We sell stainless banding to the crews who strap cable brackets and signs to poles. Right now it leaves here as a bare coil tied with wire. The coil springs open in the van, people cut their hands on the end, and half of it gets kinked. I want a portable dispenser that the band is sold in, carried in and pulled from. It's a cheap trade item, about 50,000 a year.

The band is 19 x 0.7 mm, 30 m to a coil. We buy the coils wound: 230 mm outside, 158 mm bore, 3.15 kg, with the inner end bent in about 18 mm. Filled, the dispenser should stay under 4 kg and go on a van shelf slot of 340 x 280 x 35 mm. One gloved hand carries it, and it gets swung about, so allow for three times the filled weight hanging from that hand. It mustn't come open when someone picks it up off the ground. Pulling band off should take less than 40 N. The end mustn't vanish back inside or cut anyone, and I'd like the fitter to see roughly how much is left without opening anything. Putting in a new coil shouldn't need tools. It lives outdoors in rain, sun and frost, and in parked vans at up to 60 °C.

Please also put in two sample closures so people can try them: one for this band, and one for our 9.5 x 0.5 mm band. Both must take a double wrap and work with the tensioning tool and hammer the crews already have. The bigger one should hold 1 kN of band tension; the small one only ties cables.

The designer's answer:

## What the coil dictates

The coil is nearly the whole product. At 3.15 kg it leaves 850 g for everything else, and at 230 mm across it sets the plan. It is also a spring: once untied, the outer turns push outward until something stops them.

Filled, the dispenser comes to about 3.4 kg, or 33 N, so three times that is 100 N on the handle. Lifting it from flat is a different case. The far edge stays on the ground while the hand pulls one end up, and that pull tries to peel the dispenser open.

## Letting the wall be the reel

A reel on a spindle is the obvious layout. Its flanges, 1.5 mm thick and covering only the band, would add about 60 g and a second large moulding. The band would still spring away from the reel's core and need an outer wall. So I leave the reel out. The coil lies loose in a tray whose wall holds its outer turn, with 233 mm clear between the side walls at the coil's lower edge.

Two lengthwise ribs on the floor and two on the lid carry the coil's faces. They stand 21 mm apart for a 19 mm band, so the turns have little room to slip sideways and cross. Sliding on the ribs costs about 31 N × 0.3 = 9 N of pull. Friction against the wall comes on top. The same friction stops the coil when the pull ends.

A hub 72 mm across stands in the middle. The coil's bent inner end reaches in to about 61 mm from the centre, so it clears the hub's 36 mm radius. The hub spaces the lid from the floor and ties the two together in the middle.

## Plastic case, handle in its plane

A plain box of 1 mm steel sheet, 239 x 239 x 26 mm, weighs 1.1 kg and takes the total past 4 kg. Polypropylene with 2 mm walls keeps everything except the band to about 230 g.

A handle on the flat face would need at least 25 mm of finger room above a 28 mm case, which breaks the 35 mm limit. Instead the lid runs on past the tray and has a slot in it. The slot is 25 mm wide, and 99 to 128 mm long between its slanted ends. The bar beyond it is 35 mm wide. With 100 N at the middle of a simple beam 128 mm long, the bar sees 100 × 128 / 4 ÷ (2 × 35² / 6) = 8 MPa. The impact-modified polypropylene of the case yields at about 25 MPa at room temperature and, I reckon, at half that at 60 °C. A 27 mm bar would see 13 MPa and could give way in a hot van.

## One piece that folds

A separate lid needs its own tool and gets lost on site. A living hinge joins lid and tray in one moulding. Its web is 0.35 mm thick, 1.8 mm long and 129 mm wide. Folding it flat strains the skin by about 0.35 × π / (2 × 1.8) = 31%, which a hinge grade of polypropylene takes and most rigid plastics do not. The resin is UV-stabilised and impact-modified, because plain polypropylene turns brittle in frost under a hard knock.

## A lid that stays shut when the wall moves

The tray wall is thin, the coil pushes it out and hands squeeze it in. A plain barb with 1.1 mm of overlap would come free when the wall moved by that much. So each of the ten wall hooks has a barb on one side and a heel on the other. The head is 4.7 mm wide and its slot in the lid 4.1 mm, so one side or the other always overlaps. To let the head through, a spring tongue 7 mm long is cut free in the lid at each slot. Three more hooks, with a barb only, hold the hub.

Lifting the flat case takes 33 × 118 / 271 = 14 N at the handle, and the four hooks nearest the handle take it. Their barbs have undersides 20° from level, against 38° on the side hooks, so the same lift gives about half the sideways push. To reload, a thumb pushes those four heads outward while the handle is lifted lightly, and the lid then peels off the rest.

A hard snatch from flat asks for more. At three times the weight it takes 100 × 118 / 271 = 44 N at the handle, and at 60 °C the hooks alone open at about 24 N. So a hook-and-loop strap, 16 mm wide, 2 mm thick and 400 mm long, goes down through the open hub, along under the floor, up through the handle's slot and back over the lid. The snatch puts 100 × 118 / 246 = 48 N on it. The way round is about 310 mm, which leaves 90 mm to overlap. At about 7 N/cm² that holds 9 × 1.6 × 7 = 100 N. A lift pulls along the overlap and does not peel it; a thumb does, before a reload.

Hanging from the hand, the lid can shift about 1 mm along the tray before the side hooks bear on the ends of their slots. If only two carry the 100 N, the shear is 50 / (2.4 × 8.5) = 2.5 MPa.

## Getting the band out and keeping its end

The band has to leave along its own tangent or it kinks. The far wall is therefore in two parts, one set in by 5 mm, which leaves a 3 mm passage between them. The band runs on outside the set-in wall and is bent 105° round the corner, so it cannot slip back.

A soft cap covers the cut end. It is 5.2 to 6 mm thick, too thick for the passage, and it is also meant to grip a freshly cut straight end.

## Seeing what is left

As band is drawn off, the remaining turns stay out at the wall and the bore grows. Six windows in the lid lie over the coil. The two nearest the handle reach from inside the full coil's bore to past its outer turn, so even the last turns show. The floor has six windows too, which let rain out.

## The two closures

A worm-screw clamp would work, but it is an assembly of several pieces. A one-piece buckle needs only the tensioning tool and the hammer. The band is drawn tight under a bridge and folded back over it, and two ears are hammered down on the stub.

A double wrap puts three layers under the bridge. The large buckle, of 1.5 mm stainless 304, gives 2.5 mm of height for 2.1 mm of band. The small one, of 1 mm sheet, gives 1.8 mm for 1.5 mm.

## How the pieces are made

At 50,000 a year, hard tooling pays for every made piece.

- **Case:** injection moulded lying open. Slots in the floor let blades reach the undersides of the barbs, so the tool needs no slides. The lid is moulded 4.4° past flat, with its handle end at floor level; its edges have 6° of draft so that some remains at that tilt. One gate feeds the tray floor. Filling the lid only through the 0.35 mm web is hard, so I plan a second gate at the handle bar, with the timing set on first shots so that the two flows do not meet in the hinge.
- **End cap:** injection moulded in thermoplastic elastomer, with a blade forming its slot.
- **Buckles:** stamped in progressive dies, then tumbled to take off the burrs.
- **Band:** bought as a wound coil.
- **Strap:** bought cut to length.

## Putting it together

1. Flex the hinge while the moulding is warm, then lay the case open.
2. Lower the coil, still tied, over the hub, with its outer end through the exit and round the corner. Then take off the tie.
3. Press the cap on from above.
4. Lay the two buckles and the rolled strap on the open lid for display. To ship, take them off and bag the buckles.
5. Fold the lid over, press the hooks home and close the strap through hub and handle, with its overlap on the lid.
6. Pull a short length to check the feed, and pack the bag with the case.

## Check against the brief

- **30 m of band:** met. 49 turns at a mean radius of 96.9 mm make 29.8 m, and the ends bring it to 30 m.
- **Under 4 kg:** met, 3.4 kg.
- **340 x 280 x 35 mm:** met as drawn, about 310 x 252 x 34 mm shut, over cap and strap. The 1 mm left in height has to cover warp, to be measured on first shots; a thinner strap would gain some.
- **Three times the weight on the handle:** to be tested as a whole, above all at 60 °C. On paper they pass there too: the bar with 8 MPa against about 12, the hooks with 2.5 MPa of shear against about 7.
- **One gloved hand:** likely missed with thick winter gloves, and to be tested with them once the slot is wider. The strap takes 2 mm of the slot's 25 mm. A big finger is over 20 mm thick bare, so a thick glove is likely to jam. The slot must be widened and the lid lengthened, for which the shelf leaves 30 mm.
- **Stays shut when picked up:** met on paper with the strap closed, and to be tested at three times the weight and 60 °C. I estimate that the hooks alone open at about 48 N on the handle, and 24 N at 60 °C, against the 14 N of a plain lift. In a hard snatch the strap sees 48 N and holds about 100 N. It has to be closed again after every reload, and mud or ice in it weakens its hold. It is also a loose piece: if it gets lost, a hard snatch in a hot van can open the case, and even at room temperature 48 N against 44 N is too close to count on. So the strap must be anchored to the case.
- **Pull under 40 N:** to be tested. The ribs account for about 9 N; the wall's share is unknown, and has to be worked out from how hard an untied coil pushes outward.
- **End stays out and covered:** met with the end bent and capped. On a straight end it rests on the cap's grip, which is to be tested. Missed for a bare straight end, which can slip in and means opening the lid. Before release the exit needs a sprung tongue that pinches the band, and the cap a tie to the case, so that it is at hand after every cut. The tongue's drag has to be tested within the 40 N, and its grip again after weeks at 60 °C, because plastic that is held bent slackens. A tied cap has to come off before the band is pulled, so where it then hangs, clear of the exit and the lid, has to be worked out too.
- **Band left visible:** met, down to the last turns.
- **Reload without tools:** to be tested. With the strap off, I expect a peel of 20 to 40 N. The new coil's tie has to open by hand too.
- **Outdoors:** rain is met by the drainage and the stainless steel. Years of sun are to be tested, on the cap's elastomer and the strap as well as on the stabilised case. The impact-modified grade is there for frost; hard knocks and folding the hinge are to be tested on it in the cold. In a van at 60 °C the wall creeps under the coil's push: months of that are to be tested on hooks and exit, and a wall that bulges too far needs ribs.
- **Double wrap:** met by both buckles, with 0.4 mm of height to spare in the large one and 0.3 mm in the small.
- **The crews' own tensioning tool and hammer:** to be tested on both buckles.
- **1 kN on the large buckle:** to be tested. I estimate yield near 1.6 kN, far below the band's own strength of about 8 kN.
- **Cheap:** not costed. There are four made pieces, a bought strap and no fasteners; tools and pieces have to be priced.

The hook heads stand 3.3 mm proud of the lid, so a fall on that face may pop some of them. I claim no drop rating. This stays open: the buyer has yet to say what fall it must survive, and the heads may need a rim as high as they are.

The changes needed before release are not in the model yet: it has no sprung tongue at the exit, no tie on the cap, no anchor for the strap and no wider handle slot.

design.py (build123d, millimetres) builds the pieces and their assembly, and ends with product, the parts list, where each made piece names the folder of its shop programs. Its other words: bodies: what moves as one, the first standing still; joins: how the copies of a body hold; joints: a tree, each at 0 in the pose drawn; lifts_off: kept on by its weight, or free to be pulled out; loose: taken away before the rest moves; stops: copies that meet at the end of a range; order: each copy with the way it comes from, and how far; show: about six seconds of the product at work; comes_out: pulls right out; limbs: a latch, tab or flap that bends as part of its piece; yearly: how many are made in a year; spec: the ratings, loads, sizes and flows of such a product.

FILE: design.py
"""Portable dispenser for 30 m of stainless steel banding, lying open with two sample buckles and its strap on the lid."""

from math import asin, copysign, degrees, radians, tan
from typing import NamedTuple

from build123d import *


# Tray, about the hub, with its sizes at the rim
HEIGHT, WALL, PLATE = 26, 2, 2
DRAFT, LEAST_DRAFT, SHUT_OFF = 2, 0.5, 3
TRAY_R, TAPER = 119.5, 30  # the sides follow the coil, then run in toward the hinge
HINGE_WALL, END_WALL, SET_IN_WALL = -118.5, 120.5, 115.5
HINGE_CORNER, END_CORNER, BLEND = 6, 3.5, 0.5
EXIT_Y, EXIT_W = 64, 3.5
HUB_R, HUB_WALL, BRACE_ANGLE, TRAY_BRACE = 36, 1.2, 30, 11
RIB_Y, RIB_W, TRAY_RIB_H = 46.5, 1.4, 2
GATE_X, DIMPLE_H, MARK_D, MARK_DEPTH = -45, 0.5, 9, 0.15
TRAY_MARKS = [(-30, 37), (30, 37), (104, 108)]

# Lid, as it lies when shut
LID_R, LID_SHOULDER, LID_END, LID_END_Y = 124, 124.5, 187.5, 55
LID_HINGE_CORNER, LID_SHOULDER_CORNER, LID_END_CORNER = 10, 6, 25
LID_DRAFT = 6  # leaves draft on every edge of the drooping lid
HANDLE_X, HANDLE_W, HANDLE_Y, HANDLE_CORNER = 127.5, 25, 64, 8
RING_R, LID_BRACE = 31.3, 17.5
BEAD_W, BEAD_H, BEAD_INSET = 2.8, 1, 1.6
LID_RIB = (-97, 109)
LID_MARKS = [(-33, 35), (113, 63), (-97, 71), (126, 95)]

# Windows of lid and floor
WINDOW_Y, WINDOW_R, LID_WINDOW_END, TRAY_WINDOW_END = 59, 109.5, 100, 96
WINDOW_NOSE, WINDOW_CORNER, CATCH_LAND = 11.5, 7, 21
WINDOW_BARS = [(-45, -26), (25, 46.5)]

# Living hinge; open, the lid droops until its handle end lies on the floor
HINGE_X, HINGE_L = -122, 129
WEB, WEB_LAND, WEB_RECESS, WEB_R, HINGE_GAP = 0.35, 1.8, 0.2, 0.75, 4  # section
SWING = 180 + degrees(asin((HEIGHT - PLATE) / (LID_END - HINGE_X)))

# Snap hooks, and the slots and spring tongues that they catch in the lid
SIDE_HOOKS, END_HOOKS, HUB_HOOKS = (25, 78.5), (33, 88.5), 3
HOOK_W, HUB_HOOK_R = 8.5, 36.6
STEM, HEAD_H, BARB_RISE, BARB_LAND, LEAD_IN = 2.4, 3.3, 1.1, 0.2, 40  # section
WALL_BARB, HEEL, HUB_BARB = 1.4, 0.8, 1.1
LOCK_ANGLE = 20  # the underside of the four barbs by the handle, from level
SLOT_W, SLOT_L, SLIT, TONGUE_L, PLAY = 10.6, 4.1, 1.1, 7, 0.3  # at the lid's outer face
TONGUE_END, LIP, LIP_BEVEL = 0.9, 0.5, 0.7  # section
CATCH_Z = HEIGHT + PLATE
BARB_Z, HEEL_ROOT = CATCH_Z + BARB_RISE, -STEM - PLATE * tan(radians(DRAFT))
LOCK_Z = BARB_Z - WALL_BARB * tan(radians(LOCK_ANGLE))

# Band, with radii to its middle
BAND_L, BAND_W, BAND_T, BAND_CROWN = 30000, 19, 0.7, 0.06
CORE_R, TURNS, PITCH = 79.2, 49, 0.73
START_ANGLE, INNER_LEG, INNER_BEND = 15, 17, 68
EXIT_ANGLE, TAIL, END_BEND, END_LEG, BEND_R = 1.8, 124.8, 105, 13, 4
BAND_Z, COIL_R = PLATE + TRAY_RIB_H, CORE_R + (TURNS - 0.5) * PITCH

# End guard
GUARD_LEAD, GUARD_WALL, GUARD_SLOT, GUARD_SKIRT, GUARD_DRAFT = 13, 1.5, 3, 1.5, 1
GUARD_RIB_R, GUARD_RIB_PITCH, GUARD_ENTRY, GUARD_PINCH = 1, 4, 0.15, 0.5
GUARD_DEPTH = BAND_W + GUARD_SKIRT

# Strap, 400 long and 2 thick, as a roll
STRAP_W, STRAP_ROLL_R, STRAP_CORE_R = 16, 17, 6


class Buckle(NamedTuple):
    t: float
    width: float
    length: float
    corner: float
    bar: float  # the plate ahead of the bridge
    bridge: tuple  # across the band, along it, height
    ear: tuple  # gap between the two, width, height
    relief: float
    at: tuple  # its front edge on the lid, and its heading


# Each passes the three layers of a double wrap: 19 x 0.7 mm (3/4 inch) and 9.5 x 0.5 mm (3/8 inch) band
LARGE = Buckle(t=1.5, width=34, length=24, corner=4, bar=4, bridge=(27.5, 8, 4), ear=(20, 5, 8.5), relief=2, at=(-53, -17, 90))
SMALL = Buckle(t=1, width=21, length=16, corner=2.5, bar=2.5, bridge=(16.5, 6, 2.8), ear=(10.5, 3.5, 6.5), relief=1.4, at=(-72.5, 14.5, -90))

HINGE = Axis((HINGE_X, 0, HEIGHT), (0, 1, 0))
OPEN = Pos(HINGE.position) * Rot(Y=-SWING) * Pos(-HINGE.position)
SIDE_PLACES = [Pos(x, side * TRAY_R) * Rot(Z=side * 90) for side in (1, -1) for x in SIDE_HOOKS]
SIDE_PLACES += [Rot(Z=side * (90 + TAPER)) * Pos(TRAY_R, 0) for side in (1, -1)]
END_PLACES = [Pos(SET_IN_WALL if y > EXIT_Y else END_WALL, y) for out in END_HOOKS for y in (out, -out)]
# A catch lies about its hook's face, with x toward the barb and the tongue
SIDE_CATCHES, END_CATCHES = ([place * Pos(-STEM, 0) * Rot(Z=180) for place in places] for places in (SIDE_PLACES, END_PLACES))
WALL_CATCHES = SIDE_CATCHES + END_CATCHES
HUB_CATCHES = list(PolarLocations(HUB_HOOK_R, HUB_HOOKS))
COIL_PLACE = Pos(0, 0, BAND_Z) * Rot(Z=START_ANGLE)
TANGENT = COIL_PLACE * Pos(PITCH / 4, 0) * Rot(Z=-START_ANGLE - EXIT_ANGLE) * Pos(COIL_R, 0)
BAND_END_PLACE = TANGENT * Pos(-BEND_R, TAIL)
GUARD_PLACE = BAND_END_PLACE * Pos(0, 0, -GUARD_SKIRT)
STRAP_PLACE = OPEN * Pos(90, -25, HEIGHT) * Rot(Y=180)  # on the open lid
STANDING, UPRIGHT = (Align.CENTER, Align.MIN), (Align.CENTER, Align.CENTER, Align.MIN)


def slope(angle):
    return tan(radians(angle))


def corners_at(sketch, x):
    return sketch.vertices().filter_by_position(Axis.X, x - 0.01, x + 0.01)


def sunk(sketch, top, depth, angle, blend=0):
    """Prisms that reach down from the level top and narrow on the way by the draft angle."""
    prisms, plane = [], Plane.XY.offset(top)
    for face in sketch.faces():
        with BuildPart() as prism:
            extrude(plane * face, amount=depth, dir=(0, 0, -1))
            draft(prism.faces().filter_by(Plane.XY, reverse=True), plane, -angle)
            if blend:
                fillet(prism.edges().group_by(Axis.Z)[0], blend)
        prisms.append(prism.part)
    return prisms


def plan(radius, hinge_end, far_end):
    """An outline that follows the coil at radius, tapers to hinge_end and closes through the points far_end."""
    knee = -radius * slope(TAPER / 2)
    y = radius - (knee - hinge_end) * slope(TAPER)
    with BuildSketch() as outline:
        Polygon((hinge_end, -y), (knee, -radius), *far_end, (knee, radius), (hinge_end, y), align=None)
        fillet(corners_at(outline, knee), radius)
    return outline.sketch


def windows(end):
    """Two rows of three, with a round land left at each side catch."""
    knee = -WINDOW_R * slope(TAPER / 2)
    nose = knee - (WINDOW_R - WINDOW_Y) / slope(TAPER)
    with BuildSketch() as rows:
        Polygon((nose, WINDOW_Y), (end, WINDOW_Y), (end, WINDOW_R), (knee, WINDOW_R), align=None)
        for x, radius in ((knee, WINDOW_R), (nose, WINDOW_NOSE), (end, WINDOW_CORNER)):
            fillet(corners_at(rows, x), radius)
        for x0, x1 in WINDOW_BARS:
            with Locations(((x0 + x1) / 2, 0)):
                Rectangle(x1 - x0, 2 * LID_R, mode=Mode.SUBTRACT)
        with Locations(*(place * Pos(LID_R - TRAY_R, 0) for place in SIDE_PLACES)):
            Circle(CATCH_LAND, mode=Mode.SUBTRACT)
        mirror(about=Plane.XZ)
    return rows.sketch


def brace(width):
    with BuildSketch() as cross:
        for angle in (BRACE_ANGLE, -BRACE_ANGLE):
            Rectangle(2 * HUB_R, width, rotation=angle)
    return cross.sketch


def ribs(x0, x1):
    """The two ribs on which a face of the coil slides."""
    with BuildSketch() as pair:
        with Locations(((x0 + x1) / 2, RIB_Y), ((x0 + x1) / 2, -RIB_Y)):
            Rectangle(x1 - x0, RIB_W)
    return pair.sketch


def marks(points):
    # Ejector pin marks, in pairs
    with BuildSketch() as pins:
        with Locations(*((x, side * y) for x, y in points for side in (1, -1))):
            Circle(MARK_D / 2)
    return pins.sketch


def across(profile, width, lean):
    """A catch's profile, as wide as width at the lid's outer face, with sides that spread downward by the angle lean."""
    with BuildPart() as post:
        with BuildSketch(Plane.XZ):
            Polygon(*profile, align=None)
        extrude(amount=SLOT_W, both=True)
        with BuildSketch(Plane.YZ):
            sides = [(width / 2 + (CATCH_Z - z) * slope(lean), z) for z in (min(z for _, z in profile), CATCH_Z + HEAD_H)]
            Polygon(*sides, *((-y, z) for y, z in reversed(sides)), align=None)
        extrude(amount=SLOT_W, both=True, mode=Mode.INTERSECT)
    return post.part


def barb(root, reach, foot=CATCH_Z):
    """One side of a hook's head, from the level foot on the stem up. A push shuts the lid; a firm pull peels it off a steep underside."""
    tip, run = root + reach, (HEAD_H - BARB_RISE - BARB_LAND) * slope(LEAD_IN)
    return [(root, foot), (tip, BARB_Z), (tip, BARB_Z + BARB_LAND), (tip - copysign(run, reach), CATCH_Z + HEAD_H)]


def wall_hook(foot=CATCH_Z):
    """A barb over the tongue and a heel behind: a wall that is gripped, or pushed out by the coil, only seats one of them deeper.

    The head is wider than its slot. The heel passes the slot's lip first, while the tongue bends up 1.3 on the barb;
    then the wall gives way outward and the tongue springs under the barb. Opening runs the same way, with the tongue bent down.
    The hooks by the handle lift the filled tray, so their barbs lock: each lets go when a thumb pushes its head outward.
    """
    return across([*barb(0, WALL_BARB, foot), *reversed(barb(HEEL_ROOT, -HEEL)), (-STEM, HEIGHT), (-WALL / 2, 0), (0, 0)], HOOK_W, SHUT_OFF)


def hub_hook():
    """Nothing leans on the hub, and it is the stiffer spring: a shorter barb, and no heel."""
    back = [(PLAY - STEM, CATCH_Z + HEAD_H), (-STEM, CATCH_Z), (-STEM - CATCH_Z * slope(LEAST_DRAFT), 0)]
    return across([*barb(0, HUB_BARB), *back, (0, 0)], HOOK_W, SHUT_OFF)


def barb_room(reach, foot=CATCH_Z):
    # The mould's blade reaches a barb's underside through a slot in the floor
    return across([(-foot * slope(LEAST_DRAFT), 0), *barb(0, reach, foot)[:2], (reach + BARB_Z * slope(SHUT_OFF), 0)], HOOK_W, SHUT_OFF)


def tray_form(inset=0, bottom=0):
    """The tray's outside, or with an inset the room in it."""
    radius, hinge_end = TRAY_R - inset, HINGE_WALL + inset
    end, set_in, step = END_WALL - inset, SET_IN_WALL - inset, EXIT_Y - inset
    with BuildSketch() as outline:
        add(plan(radius, hinge_end, [(end, -radius), (end, step), (set_in, step), (set_in, radius)]))
        fillet(corners_at(outline, hinge_end), HINGE_CORNER - inset)
        fillet([v for v in corners_at(outline, end) + corners_at(outline, set_in) if abs(v.Y) > EXIT_Y], END_CORNER - inset)
    return sunk(outline.sketch, HEIGHT, HEIGHT - bottom, DRAFT, BLEND)


def tray():
    floor, lean = Plane.XY.offset(PLATE), HEIGHT * slope(LEAST_DRAFT)
    with BuildPart() as part:
        add(tray_form())
        add(tray_form(WALL, PLATE), mode=Mode.SUBTRACT)
        # The band's exit, between the end wall and its set-in part
        with BuildSketch(mode=Mode.PRIVATE) as gap:
            with Locations((SET_IN_WALL, EXIT_Y + PLAY - EXIT_W / 2)):
                Rectangle(4 * (END_WALL - SET_IN_WALL), EXIT_W)
        add(sunk(gap.sketch, HEIGHT, HEIGHT - PLATE, LEAST_DRAFT), mode=Mode.SUBTRACT)
        # Hub and its brace
        Cone(HUB_R + lean, HUB_R, HEIGHT, align=UPRIGHT)
        fillet(part.edges(Select.NEW).filter_by_position(Axis.Z, PLATE / 2, 2 * PLATE), BLEND)
        Cone(HUB_R - HUB_WALL - lean, HUB_R - HUB_WALL, HEIGHT, align=UPRIGHT, mode=Mode.SUBTRACT)
        extrude(brace(TRAY_BRACE), amount=PLATE, taper=DRAFT)
        add(sunk(windows(TRAY_WINDOW_END), PLATE, PLATE, DRAFT), mode=Mode.SUBTRACT)
        extrude(floor * ribs(HINGE_WALL + WALL, END_WALL - WALL), amount=TRAY_RIB_H, taper=DRAFT)
        for catches, hook, room in ((SIDE_CATCHES, wall_hook(), barb_room(WALL_BARB)),
                                    (END_CATCHES, wall_hook(LOCK_Z), barb_room(WALL_BARB, LOCK_Z)),
                                    (HUB_CATCHES, hub_hook(), barb_room(HUB_BARB))):
            with Locations(*catches):
                add(hook)
                add(room, mode=Mode.SUBTRACT)
        extrude(floor * marks(TRAY_MARKS), amount=-MARK_DEPTH, mode=Mode.SUBTRACT)
        # Dimple over the gate
        with Locations((GATE_X, 0, PLATE)):
            Cone(MARK_D / 2, MARK_D / 4, DIMPLE_H, align=UPRIGHT)
    return part.part


def bead(path):
    """A low round bead along a path on the lid's inner face."""
    with BuildPart() as part:
        with BuildSketch(Plane(path @ 0, x_dir=(0, 0, -1), z_dir=path % 0)):
            with BuildLine():
                arc = ThreePointArc((0, -BEAD_W / 2), (BEAD_H, 0), (0, BEAD_W / 2))
                Line(arc @ 1, arc @ 0)
            make_face()
        sweep(path=path)
    return part.part


def catch_slot():
    """A U-shaped opening: the hook passes between a bevelled lip and the tip of a tapered spring tongue."""
    lip, root, lean = PLAY - SLOT_L, PLAY + TONGUE_L, slope(LID_DRAFT)
    depth, mouth = PLATE + BEAD_H, lip - LIP_BEVEL
    opening = [(lip, 0), (lip - LIP * lean, LIP), (mouth, LIP + LIP_BEVEL), (mouth - depth * lean, depth), (root + depth * lean, depth), (root, 0)]
    tongue = [(PLAY, 0), (PLAY + LIP * lean, LIP), (PLAY + LIP, TONGUE_END), (root, PLATE), (root + LIP, depth), (root + LIP, 0)]
    opening, tongue = ([(x, CATCH_Z - down) for x, down in profile] for profile in (opening, tongue))
    return across(opening, SLOT_W, LID_DRAFT) - across(tongue, SLOT_W - 2 * SLIT, -LID_DRAFT)


def lid():
    """The lid in its shut place."""
    inside, hinge_edge = Plane.XY.offset(HEIGHT), HINGE_X + HINGE_GAP / 2
    with BuildSketch() as outline:
        add(plan(LID_R, hinge_edge, [(LID_SHOULDER, -LID_R), (LID_END, -LID_END_Y), (LID_END, LID_END_Y), (LID_SHOULDER, LID_R)]))
        for x, radius in ((hinge_edge, LID_HINGE_CORNER), (LID_SHOULDER, LID_SHOULDER_CORNER), (LID_END, LID_END_CORNER)):
            fillet(corners_at(outline, x), radius)
    with BuildSketch() as handle:
        with Locations(Pos(HANDLE_X, 0) * Rot(Z=-90)):
            Trapezoid(2 * HANDLE_Y, HANDLE_W, 90 - TAPER, align=STANDING)
        fillet(handle.vertices(), HANDLE_CORNER)
    with BuildPart() as part:
        add(sunk(outline.sketch, HEIGHT + PLATE, PLATE, LID_DRAFT))
        with BuildSketch(inside):
            Circle(RING_R - BEAD_INSET)
            add(brace(LID_BRACE), mode=Mode.SUBTRACT)
            add([windows(LID_WINDOW_END), handle.sketch])
        extrude(amount=PLATE, taper=LID_DRAFT, mode=Mode.SUBTRACT)
        # Beads round the edge and the handle, and the ring that enters the hub
        rim = outline.wire().offset_2d(-BEAD_INSET).edges().filter_by(lambda edge: edge.center().X > HINGE_WALL + WALL)
        for path in (Wire(rim), handle.wire().offset_2d(BEAD_INSET), Wire.make_circle(RING_R)):
            add(bead(inside * path))
        with Locations(*WALL_CATCHES, *HUB_CATCHES):
            add(catch_slot(), mode=Mode.SUBTRACT)
        add(sunk(ribs(*LID_RIB), HEIGHT, BEAD_H, LID_DRAFT))
        extrude(inside * marks(LID_MARKS), amount=MARK_DEPTH, mode=Mode.SUBTRACT)
    return part.part


def hinge_sides():
    """The upper and the lower side of the open hinge's section, each from tray to lid, as (x, z)."""
    reach = HINGE_WALL - HINGE_X + WALL / 2
    upper = [(reach, 0), (WEB_LAND, 0), (WEB_LAND / 2, WEB_RECESS)]
    lower = [(reach, PLATE), (HINGE_GAP / 2, PLATE), (WEB_LAND / 2, WEB_RECESS + WEB)]
    sides = []
    for half in (upper, lower):
        on_lid = [(OPEN * Pos(HINGE_X + x, 0, HEIGHT + z)).position for x, z in reversed(half)]
        sides.append([(HINGE_X + x, HEIGHT - z) for x, z in half] + [(p.X, p.Z) for p in on_lid])
    return sides


def make_case():
    """Tray, living hinge and lid: one moulding."""
    # The resin is a UV-stabilised, impact-modified hinge grade of PP
    upper, lower = hinge_sides()
    with BuildPart() as case:
        add([tray(), OPEN * lid()])
        with BuildSketch(Plane.XZ) as section:
            Polygon(*upper, *reversed(lower), align=None)
            fillet(section.vertices().sort_by_distance((HINGE_X, HEIGHT))[:4], WEB_R)
        extrude(amount=HINGE_L / 2, both=True)
    return case.part


def follow(run, point, heading):
    """A path of straights (length, 0) and bends to the left (radius, degrees)."""
    with BuildLine() as path:
        for size, angle in run:
            edge = JernArc(point, heading, size, angle) if angle else Line(point, point + heading * size)
            point, heading = edge @ 1, edge % 1
    return path.wire()


def band(path):
    """Banding with dressed edges, standing on a path."""
    with BuildPart() as strip:
        with BuildSketch(Plane(path @ 0, x_dir=(0, 0, 1), z_dir=path % 0)):
            Polygon((0, 0), (BAND_W, 0), (BAND_W - BAND_CROWN, BAND_T / 2), (BAND_CROWN, BAND_T / 2), align=None)
            mirror(about=Plane.XZ)
        sweep(path=path)
    return strip.part


def make_band_coil():
    """The wound band, in half turns from its inner end, which is bent in for the winding mandrel."""
    turns = [(CORE_R + k * PITCH / 2, 180) for k in range(2 * TURNS - 1)] + [(COIL_R, 180 - START_ANGLE - EXIT_ANGLE)]
    start = Vector(CORE_R - PITCH / 4 - BEND_R, 0) + Vector(BEND_R, -INNER_LEG).rotate(Axis.Z, -INNER_BEND)
    return band(follow([(INNER_LEG, 0), (BEND_R, INNER_BEND), *turns], start, Vector(0, 1).rotate(Axis.Z, -INNER_BEND)))


def end_path(lead):
    """The band's free end, about the middle of its bend round the tray's corner."""
    return follow([(lead, 0), (BEND_R, END_BEND), (END_LEG, 0)], Vector(BEND_R, -lead), Vector(0, 1))


def make_band_end():
    """The same band from where it leaves the coil: a pull on it turns the coil."""
    return band(end_path(TAIL))


def guard_blank():
    with BuildPart() as blank:
        with BuildSketch():
            make_face(end_path(GUARD_LEAD).offset_2d(GUARD_SLOT / 2 + GUARD_WALL))
        extrude(amount=GUARD_DEPTH + GUARD_WALL, taper=GUARD_DRAFT)
        split(bisect_by=Plane((0, -GUARD_LEAD, 0), z_dir=(0, 1, -slope(SHUT_OFF))))
    return blank.part


def make_end_guard():
    """A soft cap over the band's sharp end, too thick to pass the exit. It goes on a bent end from above, and on a fresh cut endwise."""
    rib_x = BAND_T / 2 + GUARD_ENTRY + GUARD_RIB_R
    with BuildPart() as slot:
        with BuildSketch():
            make_face(end_path(2 * GUARD_LEAD).offset_2d(GUARD_SLOT / 2))
        extrude(amount=GUARD_DEPTH, taper=GUARD_DRAFT)
        # Three ribs in the straight lead clear the band at the mouth, and swell to pinch it from alternate sides
        with Locations(*((BEND_R + (-1) ** k * rib_x, -(k + 0.5) * GUARD_RIB_PITCH) for k in range(3))):
            Cone(GUARD_RIB_R, GUARD_RIB_R + GUARD_ENTRY + GUARD_PINCH, GUARD_DEPTH, align=UPRIGHT, mode=Mode.SUBTRACT)
    return guard_blank() - slot.part

def buckle(b):
    """An eared buckle: the band runs along y, under the bridge and between the ears."""
    (bridge_l, bridge_w, bridge_h), (ear_gap, ear_w, ear_h) = b.bridge, b.ear
    body, root = b.length - ear_w - b.relief, ear_gap / 2 - b.t
    with BuildPart() as part:
        with BuildSketch():
            RectangleRounded(b.width, body, b.corner, align=STANDING)
            Rectangle(2 * root, b.length, align=STANDING)
            with Locations((0, body + b.relief / 2)), GridLocations(2 * root - b.t + b.width, 0, 2, 1):
                SlotOverall(b.width + b.relief, b.relief, mode=Mode.SUBTRACT)
        extrude(amount=b.t)
        # The bridge is lanced and pressed up
        for z, mode in ((b.t, Mode.ADD), (0, Mode.SUBTRACT)):
            with BuildSketch(Plane.XZ.offset(-b.bar)) as arch:
                with Locations((0, z)):
                    Trapezoid(bridge_l + (2 * z - b.t) * slope(45 / 2), bridge_h, 45, align=STANDING)
                fillet(arch.vertices().group_by(Axis.Y)[-1], z + b.t / 4)
            extrude(amount=-bridge_w, mode=mode)
        # Ears, to be hammered down over the band's stub
        with BuildSketch(Plane.XZ.offset(-b.length)):
            for z, mode in ((0, Mode.ADD), (b.t, Mode.SUBTRACT)):
                with Locations((0, z)):
                    RectangleRounded(ear_gap + 2 * (b.t - z), 2 * ear_h, 2 * b.t - z, align=STANDING, mode=mode)
            Rectangle(b.width, ear_h, align=STANDING, mode=Mode.INTERSECT)
        extrude(amount=ear_w)
        fillet(part.edges().filter_by(Axis.X).group_by(Axis.Z)[-1], b.t)
    return part.part


def make_large_buckle():
    return buckle(LARGE)


def make_small_buckle():
    return buckle(SMALL)


def make_strap():
    """The strap that keeps the lid shut, rolled up. In use it goes round through the hub and the handle's slot."""
    with BuildPart() as roll:
        Cylinder(STRAP_ROLL_R, STRAP_W, align=UPRIGHT)
        Cylinder(STRAP_CORE_R, STRAP_W, align=UPRIGHT, mode=Mode.SUBTRACT)
    return roll.part


def lying(b):
    """A buckle's place on the open lid."""
    x, y, heading = b.at
    return OPEN * Pos(x, y, HEIGHT) * Rot(Z=heading) * Rot(Y=180)


if __name__ == "__main__":
    assembly = Compound(children=[
        Location() * make_case(),  # Case-1
        COIL_PLACE * make_band_coil(),  # Band coil-1
        BAND_END_PLACE * make_band_end(),  # Band end-1
        GUARD_PLACE * make_end_guard(),  # End guard-1
        lying(LARGE) * make_large_buckle(),  # Large buckle-1
        lying(SMALL) * make_small_buckle(),  # Small buckle-1
        STRAP_PLACE * make_strap(),  # Strap-1
    ])


def paid_out(length):
    """The coil turns by as much band as is drawn off it."""
    return {"draw": length, "coil": degrees(length / COIL_R)}

ASIDE = 140  # how far the buckles are put away
STEEL = {"material": "stainless steel 304", "finish": "stainless steel"}
# The roll that the dispenser holds, and is sold with. Coil and end are one length of band, which a banding maker slits and winds
BANDING = {"bought": "stainless steel banding 19 x 0.7, 30 m coil", "prop": True, **STEEL}
product = {
    "name": "Steel banding dispenser",
    "yearly": 50000,
    "pieces": {
        "Case": {"folder": "case", "material": "PP", "finish": "#1650c8 plastic"},
        "Band coil": {**BANDING, "grams": 3150},
        "Band end": {**BANDING, "grams": 15},
        "End guard": {"folder": "end_guard", "material": "TPE", "finish": "black rubber"},
        "Large buckle": {"folder": "large_buckle", **STEEL},
        "Small buckle": {"folder": "small_buckle", **STEEL},
        "Strap": {"bought": "hook-and-loop strap, back to back, 16 x 400", "material": "PP", "finish": "black plastic", "grams": 6},
    },
    "bodies": {"case": ["Case-1"], "coil": ["Band coil-1"], "free end": ["Band end-1", "End guard-1"],
               "large buckle": ["Large buckle-1"], "small buckle": ["Small buckle-1"],
               "strap": ["Strap-1"]},
    "joins": [["End guard-1", "Band end-1", "clamp"]],
    "joints": [
        # The coil has no shaft: it slides on the ribs inside the wall, and is turned by its own end
        {"name": "coil", "type": "hinge", "on": "case", "moves": "coil", "at": COIL_PLACE.position, "axis": [0, 0, 1], "lifts_off": True},
        {"name": "draw", "type": "slide", "on": "case", "moves": "free end", "at": TANGENT.position, "axis": TANGENT.y_axis.direction,
         "range": [0, BAND_L], "comes_out": True},
        # The buckles and the rolled strap only lie on the lid, and are picked off before it is shut
        {"name": "take large buckle", "type": "slide", "on": "case", "moves": "large buckle", "at": lying(LARGE).position,
         "axis": [0, -1, 0.2], "range": [0, ASIDE], "loose": True},
        {"name": "take small buckle", "type": "slide", "on": "case", "moves": "small buckle", "at": lying(SMALL).position,
         "axis": [0, 1, 0.2], "range": [0, ASIDE], "loose": True},
        {"name": "take strap", "type": "slide", "on": "case", "moves": "strap", "at": STRAP_PLACE.position,
         "axis": [0, -1, 0.2], "range": [0, ASIDE], "loose": True},
    ],
    # Shut, the lid is held by 13 barbs on its tongues, and by the strap; hooks and tongues spring as it shuts and opens, but are drawn rigid
    "limbs": [{"name": "lid", "of": "Case-1", "box": [[2 * HINGE_X - LID_END - 1, -LID_R - 1, -1], [HINGE_X, LID_R + 1, CATCH_Z]],
               "at": HINGE.position, "axis": HINGE.direction, "range": [0, SWING]}],
    "stops": [{"joint": "lid", "at": SWING, "between": ["lid", "Case-1"]},
              {"joint": "draw", "at": 0, "between": ["End guard-1", "Case-1"]}],
    "order": [
        {"put": ["Case-1"]},
        {"put": ["Band coil-1", "Band end-1"], "from": [0, 0, 1], "travel": 40},
        {"put": ["End guard-1"], "from": [0, 0, 1], "travel": 30},
        {"put": ["Large buckle-1", "Small buckle-1", "Strap-1"], "from": [0, 0, 1], "travel": 30},
    ],
    "show": [
        {"move": {"take large buckle": ASIDE, "take small buckle": ASIDE, "take strap": ASIDE, **paid_out(25)}, "seconds": 1.2},
        {"move": {"lid": SWING}, "seconds": 1.5},
        {"move": paid_out(58), "seconds": 1},
        {"move": paid_out(0), "seconds": 1},
        {"move": {"lid": 0}, "seconds": 1.3},
        {"move": {"take large buckle": 0, "take small buckle": 0, "take strap": 0}, "seconds": 0.6},
    ],
    "spec": {"size": [552, 252, 31], "grams": 228, "use": "outdoor",  # mass without the roll
             # Three times the filled weight on the handle; shut, the hooks share it with the hinge
             "loads": [{"on": "Case-1", "newtons": 100, "way": [-1, 0, 0], "at": (OPEN * Pos(HANDLE_X + HANDLE_W, 0, HEIGHT)).position}]},
}
